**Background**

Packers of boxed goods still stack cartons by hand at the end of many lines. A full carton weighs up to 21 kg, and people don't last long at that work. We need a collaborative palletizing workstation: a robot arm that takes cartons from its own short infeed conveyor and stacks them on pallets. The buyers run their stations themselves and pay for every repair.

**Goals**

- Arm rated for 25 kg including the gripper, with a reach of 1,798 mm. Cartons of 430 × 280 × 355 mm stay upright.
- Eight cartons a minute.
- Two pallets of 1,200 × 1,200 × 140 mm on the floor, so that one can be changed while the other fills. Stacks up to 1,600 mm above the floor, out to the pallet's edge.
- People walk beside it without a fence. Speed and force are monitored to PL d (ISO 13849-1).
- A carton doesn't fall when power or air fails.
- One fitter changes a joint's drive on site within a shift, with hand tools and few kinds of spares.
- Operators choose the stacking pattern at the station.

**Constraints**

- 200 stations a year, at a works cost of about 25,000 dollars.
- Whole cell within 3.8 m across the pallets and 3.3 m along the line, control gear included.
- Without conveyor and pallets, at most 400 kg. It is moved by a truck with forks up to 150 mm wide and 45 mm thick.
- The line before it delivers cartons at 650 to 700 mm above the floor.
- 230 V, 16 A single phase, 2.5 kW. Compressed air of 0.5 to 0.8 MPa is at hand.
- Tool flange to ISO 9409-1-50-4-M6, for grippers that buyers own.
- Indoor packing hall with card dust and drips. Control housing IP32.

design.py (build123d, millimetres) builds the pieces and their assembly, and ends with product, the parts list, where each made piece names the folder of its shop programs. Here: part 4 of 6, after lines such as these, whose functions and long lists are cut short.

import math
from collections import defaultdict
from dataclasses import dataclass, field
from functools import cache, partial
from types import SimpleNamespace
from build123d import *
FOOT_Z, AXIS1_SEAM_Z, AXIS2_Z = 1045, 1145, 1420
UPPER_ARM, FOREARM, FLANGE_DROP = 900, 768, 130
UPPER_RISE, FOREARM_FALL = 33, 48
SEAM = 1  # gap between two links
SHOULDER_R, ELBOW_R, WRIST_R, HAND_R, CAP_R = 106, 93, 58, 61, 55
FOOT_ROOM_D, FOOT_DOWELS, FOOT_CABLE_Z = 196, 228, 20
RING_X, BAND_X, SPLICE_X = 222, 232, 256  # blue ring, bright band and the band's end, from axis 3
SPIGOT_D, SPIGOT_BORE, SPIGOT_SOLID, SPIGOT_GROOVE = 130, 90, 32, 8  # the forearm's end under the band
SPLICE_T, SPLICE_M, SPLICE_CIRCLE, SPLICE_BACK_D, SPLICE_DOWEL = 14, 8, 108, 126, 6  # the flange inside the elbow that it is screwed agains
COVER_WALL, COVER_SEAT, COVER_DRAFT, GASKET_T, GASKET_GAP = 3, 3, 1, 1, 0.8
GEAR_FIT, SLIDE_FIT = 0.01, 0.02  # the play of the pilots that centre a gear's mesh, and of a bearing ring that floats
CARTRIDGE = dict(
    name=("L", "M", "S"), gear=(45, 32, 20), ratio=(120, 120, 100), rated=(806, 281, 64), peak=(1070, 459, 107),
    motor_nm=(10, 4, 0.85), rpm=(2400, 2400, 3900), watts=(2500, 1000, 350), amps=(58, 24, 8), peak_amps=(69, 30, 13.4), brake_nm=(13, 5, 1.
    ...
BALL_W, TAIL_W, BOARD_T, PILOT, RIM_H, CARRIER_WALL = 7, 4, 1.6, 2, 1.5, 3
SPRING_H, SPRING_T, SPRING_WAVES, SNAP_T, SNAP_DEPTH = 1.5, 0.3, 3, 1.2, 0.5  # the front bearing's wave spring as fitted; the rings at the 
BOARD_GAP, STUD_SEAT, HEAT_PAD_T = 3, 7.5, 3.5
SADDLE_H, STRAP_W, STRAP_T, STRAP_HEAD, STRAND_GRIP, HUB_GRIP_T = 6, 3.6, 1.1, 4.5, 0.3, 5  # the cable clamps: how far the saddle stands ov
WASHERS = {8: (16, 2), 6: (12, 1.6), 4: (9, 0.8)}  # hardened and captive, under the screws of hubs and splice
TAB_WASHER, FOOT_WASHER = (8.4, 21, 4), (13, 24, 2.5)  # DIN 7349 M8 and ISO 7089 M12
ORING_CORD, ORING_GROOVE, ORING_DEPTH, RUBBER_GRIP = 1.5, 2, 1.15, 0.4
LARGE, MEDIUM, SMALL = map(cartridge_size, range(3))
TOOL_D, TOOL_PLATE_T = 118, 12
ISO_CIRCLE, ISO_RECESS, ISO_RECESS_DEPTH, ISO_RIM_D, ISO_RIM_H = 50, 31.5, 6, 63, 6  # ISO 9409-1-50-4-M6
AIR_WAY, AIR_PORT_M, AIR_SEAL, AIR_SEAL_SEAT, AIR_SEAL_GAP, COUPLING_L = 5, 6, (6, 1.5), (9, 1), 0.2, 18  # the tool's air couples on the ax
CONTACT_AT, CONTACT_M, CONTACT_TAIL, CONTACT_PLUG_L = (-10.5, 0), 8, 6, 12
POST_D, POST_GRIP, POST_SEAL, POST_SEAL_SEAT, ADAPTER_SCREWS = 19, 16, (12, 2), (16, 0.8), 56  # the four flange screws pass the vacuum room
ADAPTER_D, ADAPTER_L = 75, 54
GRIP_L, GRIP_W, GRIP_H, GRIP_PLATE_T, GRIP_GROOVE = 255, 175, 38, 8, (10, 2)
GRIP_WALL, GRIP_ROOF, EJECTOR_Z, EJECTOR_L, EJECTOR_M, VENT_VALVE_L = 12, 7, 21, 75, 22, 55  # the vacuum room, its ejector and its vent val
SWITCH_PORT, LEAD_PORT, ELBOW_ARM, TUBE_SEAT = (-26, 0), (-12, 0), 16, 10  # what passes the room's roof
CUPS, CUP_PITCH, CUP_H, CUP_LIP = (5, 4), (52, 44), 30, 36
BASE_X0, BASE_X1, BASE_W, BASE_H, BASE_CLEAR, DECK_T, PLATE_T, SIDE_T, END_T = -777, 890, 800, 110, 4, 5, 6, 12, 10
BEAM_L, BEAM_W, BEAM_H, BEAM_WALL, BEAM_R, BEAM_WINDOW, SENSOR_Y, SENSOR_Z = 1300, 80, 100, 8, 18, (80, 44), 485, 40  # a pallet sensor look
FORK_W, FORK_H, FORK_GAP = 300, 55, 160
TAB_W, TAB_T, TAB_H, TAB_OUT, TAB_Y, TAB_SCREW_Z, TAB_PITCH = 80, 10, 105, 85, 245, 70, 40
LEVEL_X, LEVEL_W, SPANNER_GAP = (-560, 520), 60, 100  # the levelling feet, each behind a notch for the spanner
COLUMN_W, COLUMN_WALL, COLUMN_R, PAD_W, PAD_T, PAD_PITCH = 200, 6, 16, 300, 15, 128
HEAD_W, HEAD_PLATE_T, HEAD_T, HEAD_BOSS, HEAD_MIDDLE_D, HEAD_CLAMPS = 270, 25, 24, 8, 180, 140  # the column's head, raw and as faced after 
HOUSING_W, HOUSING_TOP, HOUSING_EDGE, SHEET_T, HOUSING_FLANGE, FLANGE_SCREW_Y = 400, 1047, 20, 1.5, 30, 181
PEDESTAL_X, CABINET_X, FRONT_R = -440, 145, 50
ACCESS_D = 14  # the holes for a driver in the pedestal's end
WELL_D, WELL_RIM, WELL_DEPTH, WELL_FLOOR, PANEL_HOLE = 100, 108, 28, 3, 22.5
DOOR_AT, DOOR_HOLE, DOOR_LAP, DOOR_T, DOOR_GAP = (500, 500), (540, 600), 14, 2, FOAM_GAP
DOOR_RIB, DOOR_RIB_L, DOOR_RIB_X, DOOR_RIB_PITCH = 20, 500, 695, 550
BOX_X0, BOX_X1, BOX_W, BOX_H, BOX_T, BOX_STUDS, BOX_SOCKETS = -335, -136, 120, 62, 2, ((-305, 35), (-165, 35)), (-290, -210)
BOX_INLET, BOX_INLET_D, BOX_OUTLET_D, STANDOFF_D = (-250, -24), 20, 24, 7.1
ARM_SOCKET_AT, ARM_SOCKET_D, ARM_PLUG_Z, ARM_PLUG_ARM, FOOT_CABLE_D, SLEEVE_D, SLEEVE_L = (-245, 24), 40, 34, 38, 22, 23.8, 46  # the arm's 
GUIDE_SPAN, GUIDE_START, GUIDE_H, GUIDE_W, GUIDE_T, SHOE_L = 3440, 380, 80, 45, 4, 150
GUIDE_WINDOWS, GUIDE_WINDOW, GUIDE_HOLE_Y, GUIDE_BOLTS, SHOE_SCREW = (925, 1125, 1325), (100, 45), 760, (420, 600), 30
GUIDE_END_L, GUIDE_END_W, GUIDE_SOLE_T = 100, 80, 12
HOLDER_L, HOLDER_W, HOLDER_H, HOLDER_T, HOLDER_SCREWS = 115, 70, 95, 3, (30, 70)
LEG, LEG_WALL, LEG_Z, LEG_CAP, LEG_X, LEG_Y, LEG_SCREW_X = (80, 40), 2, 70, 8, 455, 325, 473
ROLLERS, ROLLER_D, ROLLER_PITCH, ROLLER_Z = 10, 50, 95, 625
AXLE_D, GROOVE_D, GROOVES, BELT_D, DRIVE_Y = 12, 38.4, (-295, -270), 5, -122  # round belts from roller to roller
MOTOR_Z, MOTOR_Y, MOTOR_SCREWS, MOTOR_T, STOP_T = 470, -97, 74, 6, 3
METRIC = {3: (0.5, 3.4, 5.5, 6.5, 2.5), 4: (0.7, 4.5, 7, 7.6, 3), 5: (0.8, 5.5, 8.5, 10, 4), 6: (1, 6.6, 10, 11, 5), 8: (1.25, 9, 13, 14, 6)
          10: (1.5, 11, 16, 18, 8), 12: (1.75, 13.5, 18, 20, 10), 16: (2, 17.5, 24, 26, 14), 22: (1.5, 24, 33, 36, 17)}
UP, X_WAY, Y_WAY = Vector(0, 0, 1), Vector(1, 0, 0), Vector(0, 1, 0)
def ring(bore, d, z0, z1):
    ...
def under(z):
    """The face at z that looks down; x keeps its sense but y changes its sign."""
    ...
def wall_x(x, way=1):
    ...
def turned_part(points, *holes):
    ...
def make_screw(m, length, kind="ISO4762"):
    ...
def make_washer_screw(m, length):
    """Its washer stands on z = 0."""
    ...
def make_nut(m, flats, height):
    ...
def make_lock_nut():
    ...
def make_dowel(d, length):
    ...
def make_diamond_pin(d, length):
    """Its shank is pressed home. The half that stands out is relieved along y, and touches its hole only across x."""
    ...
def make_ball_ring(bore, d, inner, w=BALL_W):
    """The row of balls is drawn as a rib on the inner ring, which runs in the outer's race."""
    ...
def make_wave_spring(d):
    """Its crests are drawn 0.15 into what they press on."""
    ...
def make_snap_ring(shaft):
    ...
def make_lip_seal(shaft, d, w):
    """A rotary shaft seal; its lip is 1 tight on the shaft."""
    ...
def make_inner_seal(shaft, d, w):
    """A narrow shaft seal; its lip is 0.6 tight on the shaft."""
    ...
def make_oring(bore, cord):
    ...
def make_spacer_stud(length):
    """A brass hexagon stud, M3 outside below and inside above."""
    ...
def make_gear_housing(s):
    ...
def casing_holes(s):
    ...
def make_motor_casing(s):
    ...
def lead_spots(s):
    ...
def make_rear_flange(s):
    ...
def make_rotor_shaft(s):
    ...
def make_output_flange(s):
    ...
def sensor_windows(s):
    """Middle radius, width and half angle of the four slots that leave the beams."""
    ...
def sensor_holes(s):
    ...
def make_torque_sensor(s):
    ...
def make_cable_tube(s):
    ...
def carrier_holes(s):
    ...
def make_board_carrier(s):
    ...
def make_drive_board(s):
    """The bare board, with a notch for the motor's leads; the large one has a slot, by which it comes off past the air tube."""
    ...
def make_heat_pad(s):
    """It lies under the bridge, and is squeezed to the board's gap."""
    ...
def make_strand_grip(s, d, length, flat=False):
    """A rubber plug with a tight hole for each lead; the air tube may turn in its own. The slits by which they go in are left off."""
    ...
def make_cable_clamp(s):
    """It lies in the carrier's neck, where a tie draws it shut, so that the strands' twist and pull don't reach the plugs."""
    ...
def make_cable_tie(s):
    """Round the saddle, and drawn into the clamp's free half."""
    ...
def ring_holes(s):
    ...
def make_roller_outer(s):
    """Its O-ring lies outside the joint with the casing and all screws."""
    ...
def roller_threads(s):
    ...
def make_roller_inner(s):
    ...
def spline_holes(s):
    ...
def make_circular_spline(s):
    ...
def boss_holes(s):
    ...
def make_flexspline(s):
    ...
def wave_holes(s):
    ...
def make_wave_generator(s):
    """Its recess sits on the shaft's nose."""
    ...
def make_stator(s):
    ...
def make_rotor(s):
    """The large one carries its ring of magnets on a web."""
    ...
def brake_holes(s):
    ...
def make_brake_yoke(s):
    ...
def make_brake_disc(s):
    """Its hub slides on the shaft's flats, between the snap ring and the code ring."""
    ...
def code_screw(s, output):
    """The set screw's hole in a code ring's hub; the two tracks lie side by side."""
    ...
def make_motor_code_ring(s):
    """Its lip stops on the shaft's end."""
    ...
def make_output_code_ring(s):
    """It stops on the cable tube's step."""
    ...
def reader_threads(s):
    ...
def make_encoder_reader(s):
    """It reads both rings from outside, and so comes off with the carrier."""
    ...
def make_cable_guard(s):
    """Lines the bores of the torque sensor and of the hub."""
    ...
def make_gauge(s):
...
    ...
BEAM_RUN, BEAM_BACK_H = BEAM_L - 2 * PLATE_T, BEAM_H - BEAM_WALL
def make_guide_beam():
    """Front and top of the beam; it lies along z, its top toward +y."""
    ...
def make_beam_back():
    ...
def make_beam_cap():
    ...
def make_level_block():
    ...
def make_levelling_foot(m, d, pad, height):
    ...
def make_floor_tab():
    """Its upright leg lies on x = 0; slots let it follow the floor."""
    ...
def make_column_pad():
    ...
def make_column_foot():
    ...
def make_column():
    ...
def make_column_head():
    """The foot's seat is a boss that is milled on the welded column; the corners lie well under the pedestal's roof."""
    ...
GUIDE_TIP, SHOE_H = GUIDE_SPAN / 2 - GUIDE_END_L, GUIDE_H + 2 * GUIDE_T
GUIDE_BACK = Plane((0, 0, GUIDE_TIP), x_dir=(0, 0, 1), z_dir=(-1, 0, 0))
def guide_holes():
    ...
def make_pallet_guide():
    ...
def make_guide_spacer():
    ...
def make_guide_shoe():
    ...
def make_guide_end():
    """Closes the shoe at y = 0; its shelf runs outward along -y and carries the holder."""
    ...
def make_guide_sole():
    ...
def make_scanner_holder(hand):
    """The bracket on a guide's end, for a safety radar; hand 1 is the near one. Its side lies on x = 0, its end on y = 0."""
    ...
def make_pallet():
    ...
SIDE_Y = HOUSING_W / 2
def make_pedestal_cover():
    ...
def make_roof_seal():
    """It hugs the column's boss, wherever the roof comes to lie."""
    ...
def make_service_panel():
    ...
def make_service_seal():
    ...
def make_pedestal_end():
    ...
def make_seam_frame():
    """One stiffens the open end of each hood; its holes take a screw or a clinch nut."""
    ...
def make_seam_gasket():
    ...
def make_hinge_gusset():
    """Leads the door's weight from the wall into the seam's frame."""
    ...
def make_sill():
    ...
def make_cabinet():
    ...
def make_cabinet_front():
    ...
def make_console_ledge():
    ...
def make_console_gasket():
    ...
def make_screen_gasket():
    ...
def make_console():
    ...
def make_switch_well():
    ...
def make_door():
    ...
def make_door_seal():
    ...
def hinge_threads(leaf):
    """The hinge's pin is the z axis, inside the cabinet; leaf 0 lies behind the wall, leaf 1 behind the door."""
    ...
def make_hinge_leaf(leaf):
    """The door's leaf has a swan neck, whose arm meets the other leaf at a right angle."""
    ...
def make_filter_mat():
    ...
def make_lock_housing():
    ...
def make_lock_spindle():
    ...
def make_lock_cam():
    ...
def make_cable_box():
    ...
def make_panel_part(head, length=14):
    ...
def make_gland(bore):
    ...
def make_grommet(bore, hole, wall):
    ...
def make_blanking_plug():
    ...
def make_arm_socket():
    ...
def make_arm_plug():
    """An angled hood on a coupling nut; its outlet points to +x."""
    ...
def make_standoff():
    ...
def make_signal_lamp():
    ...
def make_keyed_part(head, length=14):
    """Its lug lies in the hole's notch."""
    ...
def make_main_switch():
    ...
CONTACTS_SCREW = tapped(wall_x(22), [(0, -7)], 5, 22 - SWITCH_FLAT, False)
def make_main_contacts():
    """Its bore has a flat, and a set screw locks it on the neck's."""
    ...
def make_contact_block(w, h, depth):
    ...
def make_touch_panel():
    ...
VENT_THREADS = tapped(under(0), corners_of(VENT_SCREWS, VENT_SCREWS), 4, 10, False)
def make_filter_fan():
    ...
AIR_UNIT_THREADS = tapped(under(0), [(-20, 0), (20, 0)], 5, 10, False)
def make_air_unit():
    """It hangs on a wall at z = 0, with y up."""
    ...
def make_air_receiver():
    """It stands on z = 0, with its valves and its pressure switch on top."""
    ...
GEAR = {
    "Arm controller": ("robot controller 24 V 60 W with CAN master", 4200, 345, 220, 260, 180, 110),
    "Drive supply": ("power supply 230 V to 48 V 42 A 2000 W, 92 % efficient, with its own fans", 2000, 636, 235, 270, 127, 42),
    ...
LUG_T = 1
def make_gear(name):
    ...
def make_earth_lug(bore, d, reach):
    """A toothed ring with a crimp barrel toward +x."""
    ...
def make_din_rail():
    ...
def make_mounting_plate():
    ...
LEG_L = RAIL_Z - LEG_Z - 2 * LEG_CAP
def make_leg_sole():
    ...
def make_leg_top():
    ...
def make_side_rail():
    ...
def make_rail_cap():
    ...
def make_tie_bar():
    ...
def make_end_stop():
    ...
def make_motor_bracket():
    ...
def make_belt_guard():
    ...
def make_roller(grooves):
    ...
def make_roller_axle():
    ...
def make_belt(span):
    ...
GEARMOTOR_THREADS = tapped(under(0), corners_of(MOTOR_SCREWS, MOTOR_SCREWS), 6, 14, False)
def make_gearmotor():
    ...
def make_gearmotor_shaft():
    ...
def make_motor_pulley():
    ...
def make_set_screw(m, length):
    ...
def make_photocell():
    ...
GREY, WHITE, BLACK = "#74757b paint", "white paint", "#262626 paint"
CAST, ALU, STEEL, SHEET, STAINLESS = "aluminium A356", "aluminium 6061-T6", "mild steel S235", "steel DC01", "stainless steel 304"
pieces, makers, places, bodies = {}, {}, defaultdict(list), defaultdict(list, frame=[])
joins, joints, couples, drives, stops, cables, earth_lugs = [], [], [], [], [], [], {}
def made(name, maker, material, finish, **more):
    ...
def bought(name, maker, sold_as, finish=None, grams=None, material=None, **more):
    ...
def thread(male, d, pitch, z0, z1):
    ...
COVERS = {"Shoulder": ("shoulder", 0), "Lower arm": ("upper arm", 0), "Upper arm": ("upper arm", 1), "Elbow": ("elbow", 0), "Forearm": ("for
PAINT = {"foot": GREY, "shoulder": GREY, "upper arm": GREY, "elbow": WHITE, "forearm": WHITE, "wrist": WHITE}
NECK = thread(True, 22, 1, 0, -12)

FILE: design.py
def list_arm():
    for link, paint in PAINT.items():
        made(link.capitalize(), partial(make_link, link), CAST, paint)
    for name, (link, k) in COVERS.items():
        made(f"{name} cover", *((make_wrist_cap, "PA12") if link == "wrist" else (partial(make_cover, link, k), "PC-ABS")), PAINT[link])
        made(f"{name} gasket", partial(make_gasket, link, k), "rubber EPDM", "grey rubber")
    made("Blue ring", make_blue_ring, ALU, "#1668d8 anodised")
    made("Bright band", make_bright_band, ALU, "chrome")
    for s in (LARGE, MEDIUM, SMALL):
        n, gear = s.name, f"strain wave reducer, cup type, size {s.gear}, ratio {s.ratio}"
        motor, brake = f"frameless servo motor {s.stator_d} mm, 48 V {s.amps} A, {s.peak_amps} A peak, {s.watts} W, {s.motor_nm} Nm at {s.rpm} rpm", f"spring-applied brake 48 V, {s.brake_nm} Nm"
        roller = f"crossed roller bearing {s.ring_bore}x{s.ring_d}x{s.ring_w} with mounting holes and O-ring groove"
        made(f"Gear housing {n}", partial(make_gear_housing, s), ALU, "aluminium")
        made(f"Motor casing {n}", partial(make_motor_casing, s), ALU, "aluminium")
        made(f"Rear flange {n}", partial(make_rear_flange, s), ALU, "aluminium")
        made(f"Rotor shaft {n}", partial(make_rotor_shaft, s), "alloy steel 42CrMo4", "steel")
        made(f"Output flange {n}", partial(make_output_flange, s), "steel C45", "steel")
        made(f"Torque sensor {n}", partial(make_torque_sensor, s), "alloy steel 42CrMo4", "steel")
        made(f"Cable tube {n}", partial(make_cable_tube, s), "steel C45", "steel")
        made(f"Board carrier {n}", partial(make_board_carrier, s), ALU, "aluminium")
        made(f"Drive board {n}", partial(make_drive_board, s), "FR4", "green plastic")
        bought(f"Circular spline {n}", partial(make_circular_spline, s), gear, "steel", s.spline_g, "steel")
        bought(f"Flexspline {n}", partial(make_flexspline, s), gear, "steel", s.cup_g, "steel")
        bought(f"Wave generator {n}", partial(make_wave_generator, s), gear, "steel", s.wave_g, "steel")
        bought(f"Output bearing outer {n}", partial(make_roller_outer, s), roller, "steel", s.outer_g, "steel")
        bought(f"Output bearing inner {n}", partial(make_roller_inner, s), roller, "steel", s.inner_g, "steel", threads=roller_threads(s).threads())
        bought(f"Stator {n}", partial(make_stator, s), motor, "copper", s.stator_g, "steel")
        bought(f"Rotor {n}", partial(make_rotor, s), motor, "steel", s.rotor_g, "steel")
        bought(f"Brake yoke {n}", partial(make_brake_yoke, s), brake, "blackened steel", s.brake_g, "steel")
        bought(f"Brake disc {n}", partial(make_brake_disc, s), brake, "steel", s.brake_g // 8, "steel")
        for end, bore, d, w, number in (("Front", s.front, s.front_d, BALL_W, s.front_name), ("Rear", s.rear, s.rear_d, BALL_W, s.rear_name), ("Tail", s.tail, s.tail_d, TAIL_W, s.tail_name)):
            for part in ("inner", "outer"):
                bought(f"{end} bearing {part} {n}", partial(make_ball_ring, bore, d, part == "inner", w), f"BEARING {number}" if number == 6804 else f"ball bearing {number}-2Z, {bore}x{d}x{w}", "steel", material="steel")
        bought(f"Wave spring {n}", partial(make_wave_spring, s.front_d), f"bearing preload wave washer for a bore of {s.front_d}, 3 high when free", "blackened steel", material="spring steel", flexible=True)
        for name, d in ((f"Front snap ring {n}", s.front), (f"Snap ring {n}", s.rear)):
            bought(name, partial(make_snap_ring, d), f"snap ring for a shaft of {d}, {SNAP_T} thick", "blackened steel", material="spring steel", flexible=True)
        bought(f"Inner seal {n}", partial(make_inner_seal, s.tube_d, s.inner_seal_d, s.inner_seal_w), f"rotary shaft seal {s.tube_d}x{s.inner_seal_d}x{s.inner_seal_w}", "black rubber", material="rubber FKM")
        bought(f"Shaft seal {n}", partial(make_lip_seal, s.front, s.seal_d, s.seal_w), f"rotary shaft seal {s.front}x{s.seal_d}x{s.seal_w}", "black rubber", material="rubber FKM")
        bought(f"Seam seal {n}", partial(make_lip_seal, s.ring_d, s.lip_d, s.lip_w), f"rotary shaft seal {s.ring_d}x{s.lip_d}x{s.lip_w}", "black rubber", material="rubber NBR")
        bore = round(s.ring_d - 2 * ORING_DEPTH, 1)
        bought(f"O-ring {n}", partial(make_oring, bore, ORING_CORD), f"ORING {bore}x{ORING_CORD}")
        bought(f"Heat pad {n}", partial(make_heat_pad, s), f"thermal gap pad {HEAT_PAD_T} mm, 5 W/mK, insulating, tacky", "#8898b0 rubber", material="silicone")
        bought(f"Cable clamp {n}", partial(make_cable_clamp, s), f"slit multi-hole cable insert {s.clamp_d} mm", "black rubber", material="rubber")
        bought(f"Cable tie {n}", partial(make_cable_tie, s), f"cable tie {STRAP_W} mm, heat stabilised", "white plastic", material="PA66", flexible=True)
        bought(f"Cable guard {n}", partial(make_cable_guard, s), f"cable guard sleeve {s.sensor_bore} mm", "white plastic", material="PA6")
        bought(f"Lead bush {n}", partial(turned_part, ring(s.motor_lead + 0.5, s.lead_d + RUBBER_GRIP, 0, BALL_W + PILOT)), f"cable grommet sleeve {s.lead_d} mm", "black rubber", material="silicone")
        bought(f"Motor code ring {n}", partial(make_motor_code_ring, s), f"magnetic encoder ring on a hub, bore {s.rear}", "black plastic", s.rear, "steel", threads=code_screw(s, False).threads())
        bought(f"Output code ring {n}", partial(make_output_code_ring, s), f"absolute magnetic encoder ring on a hub, bore {s.tail}", "black plastic", s.rear, "steel", threads=code_screw(s, True).threads())
        bought(f"Encoder reader {n}", partial(make_encoder_reader, s), "encoder read head 3.3 V, two separate channels, 20 bit, counts turns without a battery", "black plastic", 25, "aluminium",
               threads=reader_threads(s).threads())
        bought(f"Strain gauge {n}", partial(make_gauge, s), "foil strain gauge pair 1000 ohm", "#c07820 plastic")
    for length in sorted(set(CARTRIDGE["stud_l"])):
        bought(f"Stud M3x{length}", partial(make_spacer_stud, length), f"hexagon spacer M3x{length}, male and female", "brass", material="brass",
               threads=thread(True, 3, 0.5, 0, -5) + thread(False, 3, 0.5, length, length - 5))
    d = SMALL.sensor_bore - 1.6
    bought("Wrist cable grip", partial(make_strand_grip, SMALL, d + RUBBER_GRIP, HUB_GRIP_T), f"slit multi-hole cable insert {d:g} mm", "black rubber", material="rubber")
    bought("Code ring screw", partial(make_set_screw, 3, 4), "ISO4026 M3x4")
    bore = round(SPIGOT_D - 2 * ORING_DEPTH, 1)
    bought("Splice O-ring", partial(make_oring, bore, ORING_CORD), f"ORING {bore}x{ORING_CORD}")
    made("Tool hub", make_tool_hub, ALU, "chrome")
    made("Tool flange", make_tool_flange, ALU, "chrome")
    made("Tool adapter", make_tool_adapter, ALU, "black anodised")
    made("Vacuum body", make_vacuum_body, ALU, "aluminium")
    made("Cup plate", make_cup_plate, ALU, "aluminium")
    made("Gripper gasket", make_gripper_gasket, "rubber EPDM", "black rubber")
    bought("Suction cup", make_suction_cup, f"bellows suction cup {CUP_LIP} mm on an M8 stem with flow restrictor", "#c8501e rubber", 16, "silicone", threads=thread(True, 8, 1.25, 0, -7))
    bought("Ejector", make_ejector, "multistage vacuum ejector cartridge with non-return valve and silencer: 5 bar, 120 l/min of air, sucks 200 l/min, -75 kPa", "aluminium", 55,
           threads=thread(True, EJECTOR_M, METRIC[EJECTOR_M][0], 0, -GRIP_WALL))
    bought("Seal washer", partial(turned_part, ring(6.4, 11, 0, 1)), "bonded seal washer M6", "zinc steel", material="steel")
    bought("Vent valve", make_vent_valve, "cartridge solenoid valve 2/2, normally closed, 48 V 3 W, 6 mm way, with silencer", "aluminium", 70, threads=thread(True, EJECTOR_M, METRIC[EJECTOR_M][0], 0, -GRIP_WALL))
    bought("Air fitting", make_air_fitting, "swivel push-in elbow M6 with face seal, for 6 mm tube", "brass", 14, threads=thread(True, AIR_PORT_M, 1, 0, -4.5))
    bought("Air coupling", make_air_coupling, "rotary push-in fitting M6 with face seal, for 6 mm tube", "brass", 10, threads=thread(True, AIR_PORT_M, 1, 0, -6))
    contacts = "4 poles 48 V 2 A, M8, with moulded lead"
    bought("Tool socket", make_tool_socket, f"flush socket with ring contacts, {contacts}", "brass", 5, threads=thread(True, CONTACT_M, 1.25, 0, HUB_END_Z - PILOT - FLOOR_Z))
    bought("Tool plug", make_tool_plug, f"spring-pin plug, {contacts}", "brass", 5, threads=thread(True, CONTACT_M, 1.25, 0, -CONTACT_PLUG_L))
    for name, (bore, cord) in (("Air O-ring", AIR_SEAL), ("Post O-ring", POST_SEAL)):
        bought(name, partial(make_oring, bore, cord), f"ORING {bore}x{cord}")
    bought("Lead seal", make_lead_seal, "two-wire seal for a hole of 5 mm", "black rubber", material="silicone")
    bought("Vacuum switch", make_vacuum_switch, "vacuum switch with a contact for 48 V and two through terminals, M5", "black plastic", 10, threads=thread(True, 5, 0.8, 0, -4))
    bought("Carton", make_carton, "carton 430 x 280 x 355", "#b98f5a paint", 700, "card", prop=True)


def list_station():
    for name, maker in (("Deck", make_deck), ("Side plate", make_side_plate), ("Rib", make_rib), ("Belly plate", make_belly_plate), ("End plate", make_end_plate), ("Guide beam", make_guide_beam), ("Beam back", make_beam_back), ("Beam cap", make_beam_cap),
                        ("Level block", make_level_block), ("Floor tab", make_floor_tab), ("Column pad", make_column_pad), ("Column foot", make_column_foot), ("Column", make_column), ("Column head", make_column_head)):
        made(name, maker, STEEL, BLACK)
    for name, maker in (("Pallet guide", make_pallet_guide), ("Guide spacer", make_guide_spacer), ("Guide shoe", make_guide_shoe), ("Guide end", make_guide_end), ("Guide sole", make_guide_sole),
                        ("Near holder", partial(make_scanner_holder, 1)), ("Far holder", partial(make_scanner_holder, -1)), ("Mounting plate", make_mounting_plate)):
        made(name, maker, STEEL, "zinc steel")
    for name, maker, paint in (("Pedestal cover", make_pedestal_cover, GREY), ("Pedestal end", make_pedestal_end, GREY), ("Cable box", make_cable_box, "#5c5d61 paint"), ("Cabinet", make_cabinet, WHITE),
                               ("Cabinet front", make_cabinet_front, WHITE), ("Console ledge", make_console_ledge, WHITE), ("Hinge gusset", make_hinge_gusset, WHITE),
                               ("Pedestal frame", make_seam_frame, GREY), ("Cabinet frame", make_seam_frame, WHITE), ("Door", make_door, WHITE), ("Service panel", make_service_panel, GREY)):
        made(name, maker, SHEET, paint, **({"folder": "seam_frame"} if maker is make_seam_frame else {}))
    made("Sill", make_sill, STEEL, WHITE)
    made("Door rib", partial(make_tube, DOOR_RIB, DOOR_RIB, SHEET_T, 3, DOOR_RIB_L), STEEL, WHITE)
    made("Console", make_console, "aluminium 5052-H32", BLACK)
    made("Switch well", make_switch_well, ALU, "black anodised")
    for name, maker in (("Door seal", make_door_seal), ("Service seal", make_service_seal), ("Seam gasket", make_seam_gasket), ("Console gasket", make_console_gasket), ("Roof seal", make_roof_seal)):
        made(name, maker, "foam", "black rubber")
    made("Screen gasket", make_screen_gasket, "rubber EPDM", "black rubber")
    bought("Base foot", partial(make_levelling_foot, 16, 50, 14, 90), "levelling foot M16, 50 mm pad", "zinc steel", 320, "steel", threads=thread(True, 16, 2, 22, 90))
    for name, (bore, d, t), standard in (("Tab washer", TAB_WASHER, "DIN 7349"), ("Foot washer", FOOT_WASHER, "ISO 7089")):
        bought(name, partial(turned_part, ring(bore, d, 0, t)), f"hardened washer {bore}x{d}x{t}, {standard}, 300 HV", "blackened steel", material="steel")
    bought("Diamond pin", partial(make_diamond_pin, 8, 20), "diamond locating pin 8x20, hardened and ground, with a press shank r6", "steel", material="steel")
    bought("Pallet", make_pallet, "plastic pallet 1200 x 1200", "#2a2a2a plastic", 20000, "HDPE", prop=True)
    bought("Panel nut", partial(make_nut, 22, 26, 4), "lock nut M22x1", "black plastic", 4, threads=thread(False, 22, 1, 0, 4))
    bought("Push button", partial(make_panel_part, [(26, 0), (26, 2, 0.8), (19, 2), (19, 3), (0, 3)], 38), "push button 22 mm, 24 V 2 A", "stainless steel", 35, threads=NECK)
    bought("Stop button", partial(make_keyed_part, [(30, 0), (30, 12), (22, 12), (22, 18), (40, 18), (40, 26), (30, 31), (0, 32)]), "emergency stop button 40 mm, twist release", "#e02818 plastic", 40, threads=NECK)
    bought("Stop contacts", partial(make_contact_block, 30, 42, 44), "contact block 2 NC, 24 V 6 A", "black plastic", 40, threads=thread(False, 22, 1, 0, -12))
    bought("Main switch", make_main_switch, "rotary isolator handle, lockable, with a locating lug", "#b01810 plastic", 50, threads=NECK)
    bought("Main contacts", make_main_contacts, "isolator switch 2 poles, 230 V 25 A", "black plastic", 120, threads=CONTACTS_SCREW.threads())
    bought("Signal lamp", make_signal_lamp, "dome signal lamp LED 24 V 2 W, three colours", "#dcdce4 plastic", 70, threads=NECK)
    bought("Pallet sensor", partial(make_panel_part, [(27, 0), (27, 8, 1), (0, 8)], 24), "photoelectric sensor M22, 24 V, range 300 mm", "black plastic", 60, threads=NECK)
    bought("Service socket", partial(make_panel_part, [(29, 0), (29, 3, 1), (18, 3), (18, -6), (0, -6)], 22), "keyed panel socket 24 V, 8 poles", "black plastic", 25, threads=NECK)
    bought("Capped socket", partial(make_panel_part, [(36, 0), (36, 30, 2), (0, 30)], 22), "keyed Ethernet panel socket with cap", "#808186 plastic", 45, threads=NECK)
    bought("Mains inlet", partial(make_panel_part, [(30, 0), (30, 8, 1), (20, 8), (20, -6), (0, -6)], 26), "locking mains inlet 250 V 16 A with earth", "#2858b8 plastic", 30, threads=NECK)
    bought("Cable gland", partial(make_gland, 11), "cable gland M22 with strain relief", "black plastic", 12, threads=NECK)
    bought("Air gland", partial(make_gland, 8), "gland M22 with insert for an 8 mm tube", "black plastic", 12, threads=NECK)
    bought("Filter mat", make_filter_mat, "filter mat with an adhesive rim", "white plastic", 10, "foam")
    bought("Clinch nut", partial(turned_part, [(5, -0.9), (6.4, -0.9), (6.4, 0), (8.7, 0), (8.7, 2), (5, 2)]), "CLINCH M5")
    bought("Lock nut M5", make_lock_nut, "ISO7040 M5")
    bought("Blanking plug", make_blanking_plug, f"blanking plug for a hole of {ACCESS_D} mm", "grey rubber", material="rubber")
    bought("Grommet", partial(make_grommet, 14, BOX_INLET_D, SHEET_T), f"cable grommet 14x{BOX_INLET_D}", "black rubber", material="rubber")
    bought("Foot sleeve", partial(make_strand_grip, LARGE, SLEEVE_D, SLEEVE_L), f"sealing and gripping sleeve for four cables, for a hole of {FOOT_CABLE_D} mm", "black rubber", material="rubber")
    connector, d = "keyed hybrid connector M40: 2 poles 48 V 50 A, 8 poles 2 A, air 6 mm", ARM_SOCKET_D
    bought("Arm socket", make_arm_socket, f"panel socket of a {connector}", "zinc steel", 120, threads=thread(True, d, 1.5, 0, -12) + thread(True, d - 4, 1.5, 3, 15))
    bought("Arm plug", make_arm_plug, f"angled plug of a {connector}", "zinc steel", 180, threads=thread(False, d - 4, 1.5, 3.5, 15))
    bought("Socket nut", partial(make_nut, d, d + 6, 5), f"lock nut M{d}x1.5", "brass", 20, threads=thread(False, d, 1.5, 0, 5))
    bought("Air receiver", make_air_receiver, "air receiver 5 l, 10 bar, with non-return valve, drain valve and pressure switch 24 V", "#2858b8 paint", 3800)
    bought("Touch panel", make_touch_panel, "touch panel 13.3 inch, 24 V 20 W", "#bdbdbd plastic", 2200)
    bought("Filter fan", make_filter_fan, "filter fan 24 V 5 W, 155 mm", "#cfcfcf plastic", 450, threads=VENT_THREADS.threads())
    bought("Air unit", make_air_unit, "shut-off valve and filter regulator 0.5 to 0.8 MPa with gauge", "aluminium", 650, threads=AIR_UNIT_THREADS.threads())
    for leaf, name in enumerate(("Hinge frame leaf", "Hinge door leaf")):
        bought(name, partial(make_hinge_leaf, leaf), "concealed cabinet hinge 90 degrees, 50 mm", "zinc steel", 75, "steel", threads=hinge_threads(leaf).threads())
    bought("Lock housing", make_lock_housing, "quarter-turn cabinet lock", "chrome", 30, "zinc", threads=NECK)
    bought("Lock spindle", make_lock_spindle, "quarter-turn cabinet lock", "chrome", 20, "zinc", threads=thread(False, 5, 0.8, -18.9, -9))
    bought("Lock cam", make_lock_cam, "cranked cam for a quarter-turn lock", "zinc steel", 20, "steel")
    bought("DIN rail", make_din_rail, "DIN rail 35 x 7.5", "zinc steel", material="steel")
    bought("Clinch stud", partial(turned_part, [(0, 0), (4, 0), (4, 12, 0.48), (0, 12)]), "STUD M4x12")
    bought("Clinch standoff", make_standoff, f"self-clinching standoff M5 x {BOX_H}", "zinc steel", material="steel", threads=thread(False, 5, 0.8, BOX_H, BOX_H - 16))
    bought("Earth lug", partial(make_earth_lug, 4.3, 9, 16), "toothed earth ring terminal M4", "brass", material="brass")
    bought("Earth tag", partial(make_earth_lug, PANEL_HOLE, 32, 36), "toothed earth ring terminal M22", "brass", material="brass")
    for name, (sold_as, grams, *_) in GEAR.items():
        bought(name, partial(make_gear, name), sold_as, "#9a9ea4 plastic", grams)
    for m, flats, height in ((4, 7, 3.2), (12, 18, 10.8), (16, 24, 14.8)):
        bought(f"Nut M{m}", partial(make_nut, m, flats, height), f"ISO4032 M{m}")

def list_conveyor():
    for name, maker in (("Leg", partial(make_tube, *LEG, LEG_WALL, 4, LEG_L)), ("Long rail", partial(make_tube, LEG[1], LEG[1], LEG_WALL, 4, 2 * LEG_X - LEG[0])),
                        ("Cross rail", partial(make_tube, LEG[1], LEG[1], LEG_WALL, 4, 2 * LEG_Y - LEG[1])), ("Leg sole", make_leg_sole), ("Leg top", make_leg_top),
                        ("Motor bracket", make_motor_bracket), ("Belt guard", make_belt_guard), ("End stop", make_end_stop)):
        made(name, maker, STAINLESS, "stainless steel")
    made("Side rail", make_side_rail, "aluminium 6063-T6", "aluminium")
    made("Tie bar", make_tie_bar, ALU, "aluminium")
    made("Motor pulley", make_motor_pulley, ALU, "aluminium")
    bought("Conveyor foot", partial(make_levelling_foot, 12, 80, 26, 160), "levelling foot M12, 80 mm pad", "chrome", 380, "stainless steel", threads=thread(True, 12, 1.75, 34, 160))  # sets the rollers 650 to 730 high
    bought("Rail cap", make_rail_cap, "profile end cap 30 x 120 with barbed plugs", "#9a9a9e plastic", 18, "PP")  # the barbs are left off
    roller, motor = "grooved conveyor roller 50 mm with ball bearings and a spring-loaded axle", "geared motor 230 V 200 W with thermal cut-out, 115 rpm, 14 Nm"
    bought("Roller", partial(make_roller, GROOVES), roller, "stainless steel", 1200, "steel")
    bought("Drive roller", partial(make_roller, (*GROOVES, DRIVE_Y)), roller, "stainless steel", 1200, "steel")
    bought("Roller axle", make_roller_axle, roller, "zinc steel", 600, "steel")
    # The belts are endless and 10 % shorter than drawn; they slip at about 35 N, before they hurt a finger
    bought("Roller belt", partial(make_belt, ROLLER_PITCH), "round belt 5 mm", "#c8781e rubber", material="TPU")
    bought("Motor belt", partial(make_belt, ROLLER_Z - MOTOR_Z), "round belt 5 mm", "#c8781e rubber", material="TPU")
    bought("Gearmotor", make_gearmotor, motor, "black paint", 6500, threads=GEARMOTOR_THREADS.threads())
    bought("Gearmotor shaft", make_gearmotor_shaft, motor, "steel", 95, "steel")
    bought("Set screw", partial(make_set_screw, 5, 10), "ISO4026 M5x10")
    bought("Photocell", make_photocell, "diffuse photocell 24 V on an M6 stud", "black plastic", 30, threads=thread(True, 6, 1, 0, -9))


# ================================================================ putting it together
def way_of(at, local=UP):
    return (at * Pos(local)).position - at.position


def rounded_list(vector):
    return [round(v, 4) for v in vector]


def outward(place):
    return [UP * 30, Vector(place.X, place.Y)]


def through_door(place):
    return [X_WAY * (DOOR_AT[0] - DOOR_HOLE[0] / 3 - place.X), Y_WAY * (SIDE_Y + 20 - place.Y)]


def through_pedestal_end(place):
    return [X_WAY * (PEDESTAL_X - 20 - place.X)]


def stock_length(least):
    return next(n for n in (6, 8, 10, 12, 14, 16, 20, 25, 30, 35, 40, 45, 50, 55, 60, 65, 70, 75, 80) if n >= least)


class Bench:
    """A sub-assembly: it notes each copy's place, body and step."""

    def __init__(self, body="frame"):
        self.body, self.steps = body, []

    def copy(self, name, at, body=None):
        places[name].append(at)
        bodies[body or self.body].append(f"{name}-{len(places[name])}")
        return bodies[body or self.body][-1]

    def step(self, copies, way=None, travel=0, **more):
        self.steps.append({"put": list(copies), **({"from": rounded_list(way), "travel": travel} if way else {}), **more})

    def put(self, name, at, way=None, travel=0, body=None, by=None, to=(), **more):
        copy = self.copy(name, at, body)
        self.step([copy], way, travel, **more)
        joins.extend([copy, other, by] for other in to)
        return copy

    def row(self, name, ats, way, travel, body=None, by=None, to=()):
        copies = [self.copy(name, at, body) for at in ats]
        self.step(copies, way, travel)
        joins.extend([copy, other, by] for copy in copies for other in to)
        return copies

    def drive_in(self, name, ats, length, body, via):
        """via: gives the further moves of each screw, if it comes in round a corner."""
        if via:
            return [self.put(name, at, body=body, path=[rounded_list(move) for move in (way_of(at) * (length + 2), *via(at.position))]) for at in ats]
        return self.row(name, ats, way_of(ats[0]), length + 2, body)

    def screws(self, ats, m, length, body=None, kind="ISO4762", via=None):
        name = {"ISO4762": "Screw", "ISO7380": "Button screw", "ISO10642": "Countersunk screw"}[kind] + f" M{m}x{length}"
        if name not in pieces:
            bought(name, partial(make_screw, m, length, kind), f"{kind} M{m}x{length}")
        return self.drive_in(name, ats, length, body, via)

    def bolt(self, at, holes, m, grip, reach, body=None, kind="ISO4762", via=None):
        """The shortest stock screw that reaches so far past its grip."""
        return self.screws([at * place for place in holes.places()], m, stock_length(grip + reach), body, kind, via)

    def washer_screws(self, at, holes, m, body, via=None):
        """Where heads bear on a link."""
        t = WASHERS[m][1]
        length = stock_length(t + holes.depth + 1.25 * m)
        name = f"Washer screw M{m}x{length}"
        if name not in pieces:
            bought(name, partial(make_washer_screw, m, length), f"socket screw M{m}x{length} 12.9 with a captive hardened washer of {WASHERS[m][0]} mm", "blackened steel", material="steel",
                   threads=thread(True, m, METRIC[m][0], 0, t - length))
        return self.drive_in(name, [at * place for place in holes.places()], length, body, via)

    def dowel(self, ats, d, length, to, body=None):
        name = f"Dowel {d}x{length}"
        if name not in pieces:
            bought(name, partial(make_dowel, d, length), f"ISO2338 {d}x{length}")
        return self.row(name, ats, way_of(ats[0]), length + 2, body, "press", [to])

    def take(self, name, bench, way=None, travel=0, **more):
        self.steps.append({"group": name, "steps": bench.steps})
        self.step([f"@{name}"], way, travel, **more)

    def panel_part(self, name, at, wall, nut="Panel nut", earthed=False):
        """Through a 22.5 hole from the front, with its nut behind."""
        part = self.put(name, at, way_of(at), 45)
        if earthed:
            self.put("Earth tag", at * under(-wall).location * Rot(0, 0, 180), -way_of(at), 20)
        self.put(nut, at * Pos(0, 0, -wall - earthed * LUG_T - (4 if nut == "Panel nut" else 0)), -way_of(at), 40)
        return part

    def earth_point(self, sheet):
        """A stud pressed in from the sheet's far face, with its lug and nut."""
        name = sheet.rsplit("-", 1)[0]
        head, way, wall = EARTH_STUDS[name]
        at = Plane(head, x_dir=Y_WAY if way.Z else -UP, z_dir=way).location
        earth_lugs[name] = self.body, at * Pos(0, 0, wall)
        self.put("Clinch stud", at, -way, 15, by="press", to=[sheet])
        self.put("Earth lug", earth_lugs[name][1], way, 45)
        self.put("Nut M4", at * Pos(0, 0, wall + LUG_T), way, 45)


def cartridge(name, s, at, out, housed, driven, span, speed):
    """Builds one joint. at: its place in the housing link's body `housed`; out: the place of its output, on the body `driven`.
    The flexspline is meshed first; the motor brings the wave generator in last, turned by its tail, before the brake is fitted. For service the motor comes off the gear in the same way."""
    n, way, rotor = s.name, way_of(at), f"{name} rotor"
    bench, motor_bench, shaft_bench, rear_bench, cup_bench, carrier_bench = Bench(housed), Bench(housed), Bench(rotor), Bench(housed), Bench(driven), Bench(housed)

    def ball_bearing(on, end, z, side, body=rotor):
        rings = on.copy(f"{end} bearing outer {n}", at * Pos(0, 0, z)), on.copy(f"{end} bearing inner {n}", at * Pos(0, 0, z), body)
        on.step(rings, way * side, 70)
        return rings

    def code_ring(name, place, output, body, seat_d):
        bench.put(name, place, -way, 25, body)
        screw = place * code_screw(s, output).places(4 - (s.code_d - seat_d) / 2)[0]
        bench.put("Code ring screw", screw, way_of(screw), 15, body)

    bench.put(f"Gear housing {n}", at)
    bench.put(f"Circular spline {n}", at, way, 50)
    bench.bolt(at, spline_holes(s), s.spline_m, s.spline_w, 1.35 * s.spline_m)
    bench.step([bench.copy(f"Output bearing outer {n}", at), bench.copy(f"Output bearing inner {n}", out, driven)], way, 40)
    bench.bolt(at, ring_holes(s)[1], s.mount_m, s.ring_w - s.mount_m - 0.5, 1.5 * s.mount_m)
    output = cup_bench.put(f"Output flange {n}", out)
    cup = cup_bench.put(f"Flexspline {n}", out, -way, 20)
    cup_bench.bolt(out, boss_holes(s), s.boss_m, s.boss_t, min(1.2 * s.boss_m, s.flange_t + PILOT))
    cup_bench.put(f"Cable tube {n}", out, -way, 90, by="press", to=[output])
    bench.take(f"{name} output", cup_bench, way, 220)
    sensor_bench, pin = Bench(driven), {5: 12, 4: 10, 3: 8}[s.dowel]  # the dowel is pressed into the bare sensor, with an anvil under its hub, so that beams and bearing take none of the force
    sensor = sensor_bench.put(f"Torque sensor {n}", out)
    sensor_bench.dowel([out * Pos(s.hub_circle / 2, 0, s.hub_z + s.dowel - pin)], s.dowel, pin, sensor)
    bench.take(f"{name} sensor", sensor_bench, way, 20)
    bench.bolt(out, sensor_holes(s)[0], s.sensor_m, s.sensor_t - s.sensor_m - 0.5 + s.flange_t, 1.4 * s.sensor_m, driven)
    bench.row(f"Strain gauge {n}", [out * Rot(0, 0, 90 * k) * Pos(sensor_windows(s)[0], 0, s.sensor_z + s.sensor_t) for k in range(4)], way, 10, driven, "glue", [sensor])
    bench.put(f"Cable guard {n}", out, way, 40, driven, "glue", [sensor])

    casing = motor_bench.put(f"Motor casing {n}", at)
    stator = motor_bench.put(f"Stator {n}", at, -way, 70, by="glue", to=[casing])
    motor_bench.put(f"Wave spring {n}", at * Pos(0, 0, s.front_z - SPRING_H), way, 30)
    front = ball_bearing(motor_bench, "Front", s.front_z, 1)
    shaft = shaft_bench.put(f"Rotor shaft {n}", at)
    magnets = shaft_bench.put(f"Rotor {n}", at, -way, 110, by="glue", to=[shaft])
    shaft_bench.put(f"Inner seal {n}", at * Pos(0, 0, s.nose_z - s.inner_seal_w), way, 15, by="press", to=[shaft])
    motor_bench.take(f"{name} shaft", shaft_bench, -way, 100)
    motor_bench.put(f"Front snap ring {n}", at * Pos(0, 0, s.front_z + BALL_W), body=rotor, in_place="opened")
    motor_bench.put(f"Shaft seal {n}", at * Pos(0, 0, s.seal_z), way, 20, by="press", to=[casing])
    flange = rear_bench.put(f"Rear flange {n}", at)
    rear_bench.row(f"Lead bush {n}", [at * under(s.brake_z).location * Pos(x, y, -BALL_W - PILOT) for x, y in lead_spots(s)], -way, 15, by="press", to=[flange])
    rear = ball_bearing(rear_bench, "Rear", s.brake_z, -1)
    motor_bench.take(f"{name} rear flange", rear_bench, -way, 60)
    motor_bench.put(f"Snap ring {n}", at * Pos(0, 0, s.brake_z - SNAP_T), body=rotor, in_place="opened")
    joins.extend([[front[1], shaft, "press"], [rear[0], flange, "press"], [rear[1], shaft, "press"]])
    wave = motor_bench.put(f"Wave generator {n}", at, way, 20, rotor)
    motor_bench.bolt(at, wave_holes(s), s.wave_m, wave_holes(s).depth, 1.5 * s.wave_m, rotor)
    bench.take(f"{name} motor", motor_bench, -way, 180)
    bench.screws([at * place for place in casing_holes(s)[2].places()], 3, 10, kind="ISO10642")

    bench.step([bench.copy(f"Brake yoke {n}", at), bench.copy(f"Brake disc {n}", at, rotor)], -way, 50)
    bench.bolt(at, brake_holes(s), s.brake_m, s.brake_t - s.brake_m - 0.5, 4.5)
    code_ring(f"Motor code ring {n}", at, False, rotor, s.flats)
    code_ring(f"Output code ring {n}", out, True, driven, s.tail - GEAR_FIT)
    carrier, (foot, studs, sunk) = carrier_bench.put(f"Board carrier {n}", at), carrier_holes(s)
    joins.append([ball_bearing(carrier_bench, "Tail", s.lid_z - TAIL_W, 1, driven)[0], carrier, "press"])
    carrier_bench.put(f"Encoder reader {n}", at, way, 50)
    carrier_bench.screws([at * place for place in sunk.places()], 3, 10, kind="ISO10642")
    carrier_bench.row(f"Stud M3x{s.stud_l}", [at * place for place in studs.places()], -way, 45)
    bench.take(f"{name} carrier", carrier_bench, -way, 50)
    bench.bolt(at, foot, s.rear_m, s.carrier_foot + BALL_W, 1.5 * s.rear_m)
    bench.put(f"Heat pad {n}", at * under(s.top_z + (HEAT_PAD_T - BOARD_GAP) / 2).location, -way, 15)
    bench.put(f"Drive board {n}", at * under(s.board_z).location, -way, 20)
    bench.screws([at * place for place in studs.places(s.stud_l + BOARD_T)], 3, 6)
    clamp = bench.put(f"Cable clamp {n}", at * under(s.clamp_z).location, -way, 20, by="press", to=[carrier])
    bench.put(f"Cable tie {n}", at * under(s.saddle_z + STRAP_W + 0.8).location, by="tie", to=[clamp, carrier], in_place="tied")
    bench.put(f"O-ring {n}", at * Pos(0, 0, s.oring_z), in_place="opened")

    parent, child = sorted((housed, driven), key=CHAIN.index)
    axis = rounded_list(UP if name == "base" else -UP if name == "tool turn" else Y_WAY)
    joints.append({"name": name, "type": "hinge", "on": parent, "moves": child, "at": rounded_list(at.position), "axis": axis, "range": span})
    joints.append({"name": rotor, "type": "hinge", "on": housed, "moves": rotor, "at": rounded_list((at * Pos(0, 0, s.stack_z)).position), "axis": axis})
    couples.append({"follows": rotor, "drive": name, "ratio": -s.ratio if parent == housed else s.ratio, "between": [wave, cup], "unit": True})
    drives.append({"joint": name, "by": [stator, magnets], "rated": s.rated, "peak": s.peak, "speed": speed, "brake": True})
    return bench


CHAIN = ["frame", "shoulder", "upper arm", "forearm", "wrist", "tool"]
FOOT_AT = Pos(0, 0, AXIS1_SEAM_Z) * Rot(0, 90, 0)
SHOULDER_AT = Pos(0, 0, AXIS2_Z) * Rot(0, 90, 0)
UPPER_AT = Pos(0, 0, AXIS2_Z) * Rot(0, 180 + UPPER_RISE, 0)
FOREARM_AT = UPPER_AT * Pos(UPPER_ARM, 0, 0) * Rot(0, -UPPER_RISE - FOREARM_FALL, 0)
WRIST_AT = FOREARM_AT * Pos(FOREARM, 0, 0) * Rot(0, FOREARM_FALL - 90, 0)
LINK_AT = {"foot": FOOT_AT, "shoulder": SHOULDER_AT, "upper arm": UPPER_AT, "elbow": FOREARM_AT, "forearm": FOREARM_AT, "wrist": WRIST_AT}
LINK_BODY = {"foot": "frame", "elbow": "forearm"}


def joint_at(link, k):
    return LINK_AT[link] * LINKS[link].ends[k].joint.location


TOOL_AT = joint_at("wrist", 1)
# the strands keep their places from the foot's sleeve round one bend into the base's tube
SLEEVE_AT = Pos(-FOOT_ROOM_D / 2 - SLEEVE_L, 0, FOOT_Z + FOOT_CABLE_Z) * Rot(0, 90, 0) * joint_at("shoulder", 0) * under(AXIS1_SEAM_Z).location
BEND = UPPER_RISE + FOREARM_FALL
# axis: size, housing link and its end, driven link and its end, range from the pose as drawn, degrees a second
# There are no hard stops: within these ranges the safety controller, which reads each joint's monitor on a bus of its own, keeps the arm off the cabinet, the conveyor and itself
AXES = {"base": (LARGE, ("shoulder", 0), ("foot", 0), [-360, 360], 120), "shoulder": (LARGE, ("shoulder", 1), ("upper arm", 0), [-360, 360], 120),
        "elbow": (MEDIUM, ("elbow", 0), ("upper arm", 1), [BEND - 165, BEND + 165], 120), "wrist pitch": (SMALL, ("forearm", 1), ("wrist", 0), [-180, 180], 234),
        "tool turn": (SMALL, ("wrist", 1), None, [-360, 360], 234)}


def body_of(link):
    return LINK_BODY.get(link, link)


def house(bench, axis):
    """Pushes a joint's cartridge into its seat and screws it there."""
    s, housing, driven, span, speed = AXES[axis]
    at, out = joint_at(*housing), joint_at(*driven) if driven else TOOL_AT
    bench.take(f"{axis} cartridge", cartridge(axis, s, at, out, body_of(housing[0]), body_of(driven[0]) if driven else "tool", span, speed), way_of(at), 200)
    bench.bolt(at, ring_holes(s)[0], s.mount_m, s.proud - s.seat_z - s.mount_m - 0.5, 1.8 * s.mount_m, body_of(housing[0]))


def link_bench(link, *axes):
    """A casting with the seam seals of the joints that drive it."""
    bench = Bench(body_of(link))
    casting = bench.put(link.capitalize(), LINK_AT[link])
    for s, _, driven, *_ in (AXES[axis] for axis in axes):
        bench.put(f"Seam seal {s.name}", joint_at(*driven) * Pos(0, 0, SEAM + s.lip_w) * Rot(180, 0, 0), -way_of(joint_at(*driven)), 20, by="press", to=[casting])
    return bench


def bolt_hub(bench, axis, via=None):
    s, _, (link, k), *_ = AXES[axis]
    bench.washer_screws(LINK_AT[link], LINKS[link].ends[k].holes[0], s.hub_m, body_of(link), via)


def close(bench, name):
    link, k = COVERS[name]
    hatch, at, body = LINKS[link].hatches[k], LINK_AT[link], body_of(link)
    way = way_of(at * hatch.face.location)
    bench.put(f"{name} gasket", at * hatch.face.location * Pos(0, 0, (GASKET_GAP - GASKET_T) / 2), UP if link == "wrist" else way, 110, body)
    at *= cover_plane(link, k).location
    bench.put(f"{name} cover", at, UP if link == "wrist" else way, 110, body)
    bench.bolt(at, cover_screws(link, k), hatch.m, COVER_SEAT + GASKET_GAP, 1.5 * hatch.m, body, "ISO7380")


def build_arm():
    """All its screws are of class 12.9 and set in threadlocker, but those of the covers and boards."""
    arm = link_bench("shoulder")
    house(arm, "base")
    foot = link_bench("foot", "base")
    foot.put("Foot sleeve", SLEEVE_AT, -X_WAY, SLEEVE_L, by="press", to=["Foot-1"])
    arm.take("foot", foot, -UP, 60)
    bolt_hub(arm, "base")
    house(arm, "shoulder")  # only now, when the base's board has its cables
    arm.take("upper arm", link_bench("upper arm", "shoulder", "elbow"), Y_WAY, 60)
    bolt_hub(arm, "shoulder")

    fore, along_arm = link_bench("elbow"), way_of(FOREARM_AT, X_WAY)
    fore.put("Blue ring", FOREARM_AT * facing(RING_X, 0, (1, 0)).location, along_arm, 50, by="glue", to=["Elbow-1"])
    fore.put("Bright band", FOREARM_AT * facing(BAND_X, 0, (1, 0)).location, along_arm, 30, by="glue", to=["Elbow-1"])
    tube = link_bench("forearm")
    tube.dowel([FOREARM_AT * SPLICE_SPIGOT.holes[1].places(-8)[0]], SPLICE_DOWEL, 16, "Forearm-1")
    tube.put("Splice O-ring", FOREARM_AT * facing(BAND_X + SPIGOT_GROOVE, 0, (1, 0)).location, in_place="opened")
    fore.take("forearm tube", tube, along_arm, 50)
    fore.washer_screws(FOREARM_AT, SPLICE_SOCKET.holes[0], SPLICE_M, None, lambda place: [(FOREARM_AT * Pos(BAND_X - SPLICE_T, 0, 0)).position - place, along_arm * -(BAND_X + ELBOW_R)])
    house(fore, "elbow")
    house(fore, "wrist pitch")
    fore.take("wrist", link_bench("wrist", "wrist pitch"), -Y_WAY, 40)
    bolt_hub(fore, "wrist pitch", lambda place: [Y_WAY * -30, UP * 150])
    grip_at = joint_at("forearm", 1) * under(SMALL.sensor_z + PILOT + 0.5 + HUB_GRIP_T).location  # it keeps the pitch's twist from the next board's plugs
    fore.put("Wrist cable grip", grip_at, body="wrist", by="press", to=[f"Cable guard S-{len(places['Cable guard S'])}"], path=[[0, -30, 0], [0, 0, 150]])
    house(fore, "tool turn")
    hub = Bench("tool")
    hub.put(f"Seam seal {SMALL.name}", TOOL_AT * Pos(0, 0, SEAM + SMALL.lip_w) * Rot(180, 0, 0), UP, 20, by="press", to=[hub.put("Tool hub", TOOL_AT)])
    fore.take("tool hub", hub, -UP, 40)
    fore.washer_screws(TOOL_AT, tool_hub_holes()[0], SMALL.hub_m, "tool")
    flange, inside = Bench("tool"), TOOL_AT * under(HUB_END_Z - PILOT).location  # its dowel, tube and lead are fitted on the bench; tube and lead are threaded up the arm as it goes on
    flange.put("Tool flange", TOOL_AT)
    flange.dowel([TOOL_AT * Pos(ISO_CIRCLE / 2, 0, TOOL_FACE - 6)], 6, 12, "Tool flange-1")
    flange.put("Tool socket", inside * Pos(CONTACT_AT), UP, 20)
    flange.put("Air coupling", inside, UP, 20)
    fore.take("tool flange", flange, -UP, 30)
    fore.bolt(TOOL_AT, tool_flange_holes()[0], 4, TOOL_PLATE_T - ISO_RIM_H, 7, "tool")
    arm.take("forearm", fore, -Y_WAY, 60)
    bolt_hub(arm, "elbow")
    for name in COVERS:
        close(arm, name)
    return arm


def build_gripper():
    """It is piped, wired and leak-tested on the bench; ejector, valve, switch and cups are set in thread sealant.
    The room keeps its vacuum without air or current; only the vent valve lets the carton go."""
    gripper, adapter, body_at, plate_at = Bench("tool"), Bench("tool"), TOOL_AT * Pos(0, 0, GRIP_Z), TOOL_AT * Pos(0, 0, CUP_PLATE_Z)
    room, (screws, *_, ejector, valve), seal_z = gripper.put("Vacuum body", body_at), vacuum_body_holes(), (AIR_SEAL_SEAT[1] + AIR_SEAL_GAP) / 2
    gripper.put("Air fitting", body_at * Pos(0, 0, GRIP_ROOF), -UP, 45)
    for name, holes in (("Ejector", ejector), ("Vent valve", valve)):
        gripper.put(name, body_at * holes.places()[0], way_of(body_at * holes.places()[0]), 80)
    gripper.put("Vacuum switch", body_at * under(0).location * Pos(SWITCH_PORT), UP, 20)
    gripper.put("Lead seal", body_at * Pos(*LEAD_PORT, PILOT), UP, 20, by="press", to=[room])
    adapter.put("Tool adapter", TOOL_AT)
    adapter.put("Tool plug", TOOL_AT * under(NOSE_Z).location * Pos(CONTACT_AT), UP, 20)
    adapter.put("Air O-ring", TOOL_AT * Pos(0, 0, FLOOR_Z + seal_z), UP, 10)
    adapter.put("Air O-ring", body_at * Pos(0, 0, PILOT - seal_z), -UP, 10)
    gripper.take("adapter", adapter, UP, 40)
    gripper.row("Seal washer", [body_at * place for place in screws.places()], -UP, 40)
    gripper.screws([body_at * place for place in screws.places(1)], 6, 20)
    gripper.row("Post O-ring", [body_at * Pos(x, y, GRIP_H + (GASKET_GAP - POST_SEAL_SEAT[1]) / 2) for x, y in ISO_SPOTS], -UP, 10)
    gripper.put("Gripper gasket", plate_at * Pos(0, 0, -(GASKET_GAP + GASKET_T) / 2), -UP, 20)
    gripper.put("Cup plate", plate_at, -UP, 20)
    gripper.bolt(plate_at, cup_plate_holes()[0], 4, GRIP_PLATE_T + GASKET_GAP, 6, kind="ISO7380")
    gripper.row("Suction cup", [plate_at * place for place in cup_plate_holes()[1].places()], -UP, 20)
    return gripper


def fit_gripper(shop):
    """The flange's four screws, driven from between the cups, are all that a change of tool asks."""
    shop.body = "tool"
    shop.take("gripper", build_gripper(), -UP, 20)
    shop.bolt(TOOL_AT * Pos(0, 0, GRIP_Z), post_holes()[0], 6, ADAPTER_L + POST_GRIP, 10)
    shop.put("Carton", TOOL_AT * Pos(0, 0, LIP_Z), -Y_WAY, 400)
    shop.body = "frame"


def build_base(shop):
    frame, here = Bench(), Location()
    deck = frame.put("Deck", here)
    beam_at = Plane((BASE_X0 + BEAM_W / 2, BEAM_L / 2 - PLATE_T, BEAM_Z), x_dir=(1, 0, 0), z_dir=(0, -1, 0)).location
    sides = [frame.put("Side plate", Plane.XZ.offset(y).location, -UP, 110, by="weld", to=[deck]) for y in (INSIDE_W / 2, -BASE_W / 2)]
    across = lambda x: Pos(x, 0, BASE_CLEAR + SKIRT_H / 2) * Plane.YZ.location
    ribs = frame.row("Rib", [across(x - PLATE_T / 2) for x in RIB_X], -UP, 110, by="weld", to=[deck, *sides])
    frame.put("Belly plate", Pos(0, 0, BASE_CLEAR), -UP, 20, by="weld", to=[*ribs[::2], *sides])
    frame.put("End plate", across(BASE_X1 - END_T), -UP, 110, by="weld", to=[deck, *sides])
    beam = frame.put("Guide beam", beam_at, -X_WAY, 50, by="weld", to=sides)
    frame.put("Beam back", Pos(BASE_X0, 0, BEAM_Z - BEAM_WALL / 2) * Plane.YZ.location, -X_WAY, 20, by="weld", to=[beam])
    for z, way in ((-PLATE_T, Y_WAY), (BEAM_RUN, -Y_WAY)):
        frame.put("Beam cap", beam_at * Pos(0, 0, z), way, 20, by="weld", to=[beam])
    feet = [(x, side * (INSIDE_W - LEVEL_W) / 2) for side in (-1, 1) for x in LEVEL_X]
    for k, (x, y) in enumerate(feet):
        frame.put("Level block", Pos(x, y, FORK_H), -UP, 75, by="weld", to=[sides[k // 2]])
    frame.put("Column pad", Pos(0, 0, BASE_H), UP, 20, by="weld", to=[deck])
    frame.row("Nut M16", [Pos(x, y, FORK_H - 14.8) for x, y in feet], -UP, 60)
    frame.row("Base foot", [Pos(x, y, 0) for x, y in feet], -UP, 95)
    frame.earth_point(deck)
    for y in (-SENSOR_Y, SENSOR_Y):
        frame.panel_part("Pallet sensor", wall_x(BASE_X0 + BEAM_WALL).location * Pos(y, SENSOR_Z), BEAM_WALL)
    shop.take("base", frame)
    for x, turned in ((BASE_X1, 0), (BASE_X0, 180)):
        end = Pos(x, 0, 0) * Rot(0, 0, turned)
        shop.row("Floor tab", [end * Pos(0, y, 0) for y in (-TAB_Y, TAB_Y)], way_of(end, X_WAY), 20)
        seats = [end * wall_x(TAB_T).location * Pos(y, z) for y, z in TAB_SPOTS]
        shop.row("Tab washer", seats, way_of(end, X_WAY), 10)
        shop.screws([seat * Pos(0, 0, TAB_WASHER[2]) for seat in seats], 8, 25)

    column = Bench()
    foot = column.put("Column foot", Pos(0, 0, BASE_H + PAD_T))
    tube = column.put("Column", Pos(0, 0, COLUMN_Z), UP, 20, by="weld", to=[foot])
    head = column.put("Column head", Pos(0, 0, FOOT_Z - HEAD_T), UP, 20, by="weld", to=[tube])
    column.dowel([Pos(0, FOOT_DOWELS / 2, FOOT_Z - 10)], 8, 20, head)
    column.put("Diamond pin", Pos(0, -FOOT_DOWELS / 2, FOOT_Z - 10), UP, 22, by="press", to=[head])
    shop.take("column", column, UP, 20)
    shop.screws([Pos(x, y, COLUMN_Z) for x, y in PAD_SPOTS], 12, 30, via=outward)

    for side, holder in ((-1, "Near holder"), (1, "Far holder")):
        at, middle = Plane((BASE_X0 - GUIDE_W, side * GUIDE_TIP, GUIDE_Z), x_dir=(1, 0, 0), z_dir=(0, -side, 0)).location, BASE_X0 - GUIDE_W / 2
        guide, end, back, end_at = Bench(), Bench(), at * GUIDE_BACK.location, Pos(middle, side * GUIDE_TIP, 0) * Rot(0, 0, 90 + 90 * side)
        channel = guide.put("Pallet guide", at)
        guide.row("Guide spacer", [back * Pos(-y, 0, -GUIDE_W) for y in GUIDE_BOLTS], X_WAY, 50, by="weld", to=[channel])
        shoe = end.put("Guide shoe", at)
        end.put("Guide sole", end_at, -UP, 20, by="weld", to=[end.put("Guide end", end_at, Y_WAY * side, 20, by="weld", to=[shoe])])
        guide.take(f"{holder.split()[0].lower()} shoe", end, X_WAY, 90)
        guide.screws([Pos(middle, side * (GUIDE_TIP - SHOE_SCREW), SHOE_H)], 6, 10)
        guide.put(holder, Pos(BASE_X0 + GUIDE_T, side * GUIDE_SPAN / 2, SHOE_H), UP, 20)
        screws = [end_at * Pos(0, y - GUIDE_END_L, SHOE_H) for y in HOLDER_SCREWS]
        guide.screws([place * Pos(0, 0, HOLDER_T) for place in screws], 5, 16)
        guide.row("Lock nut M5", [place * under(-GUIDE_T).location for place in screws], -UP, 15)
        shop.take(f"{holder.split()[0].lower()} guide", guide, -X_WAY, 30)
        shop.bolt(at, guide_holes()[0], 8, GUIDE_W, BEAM_WALL)
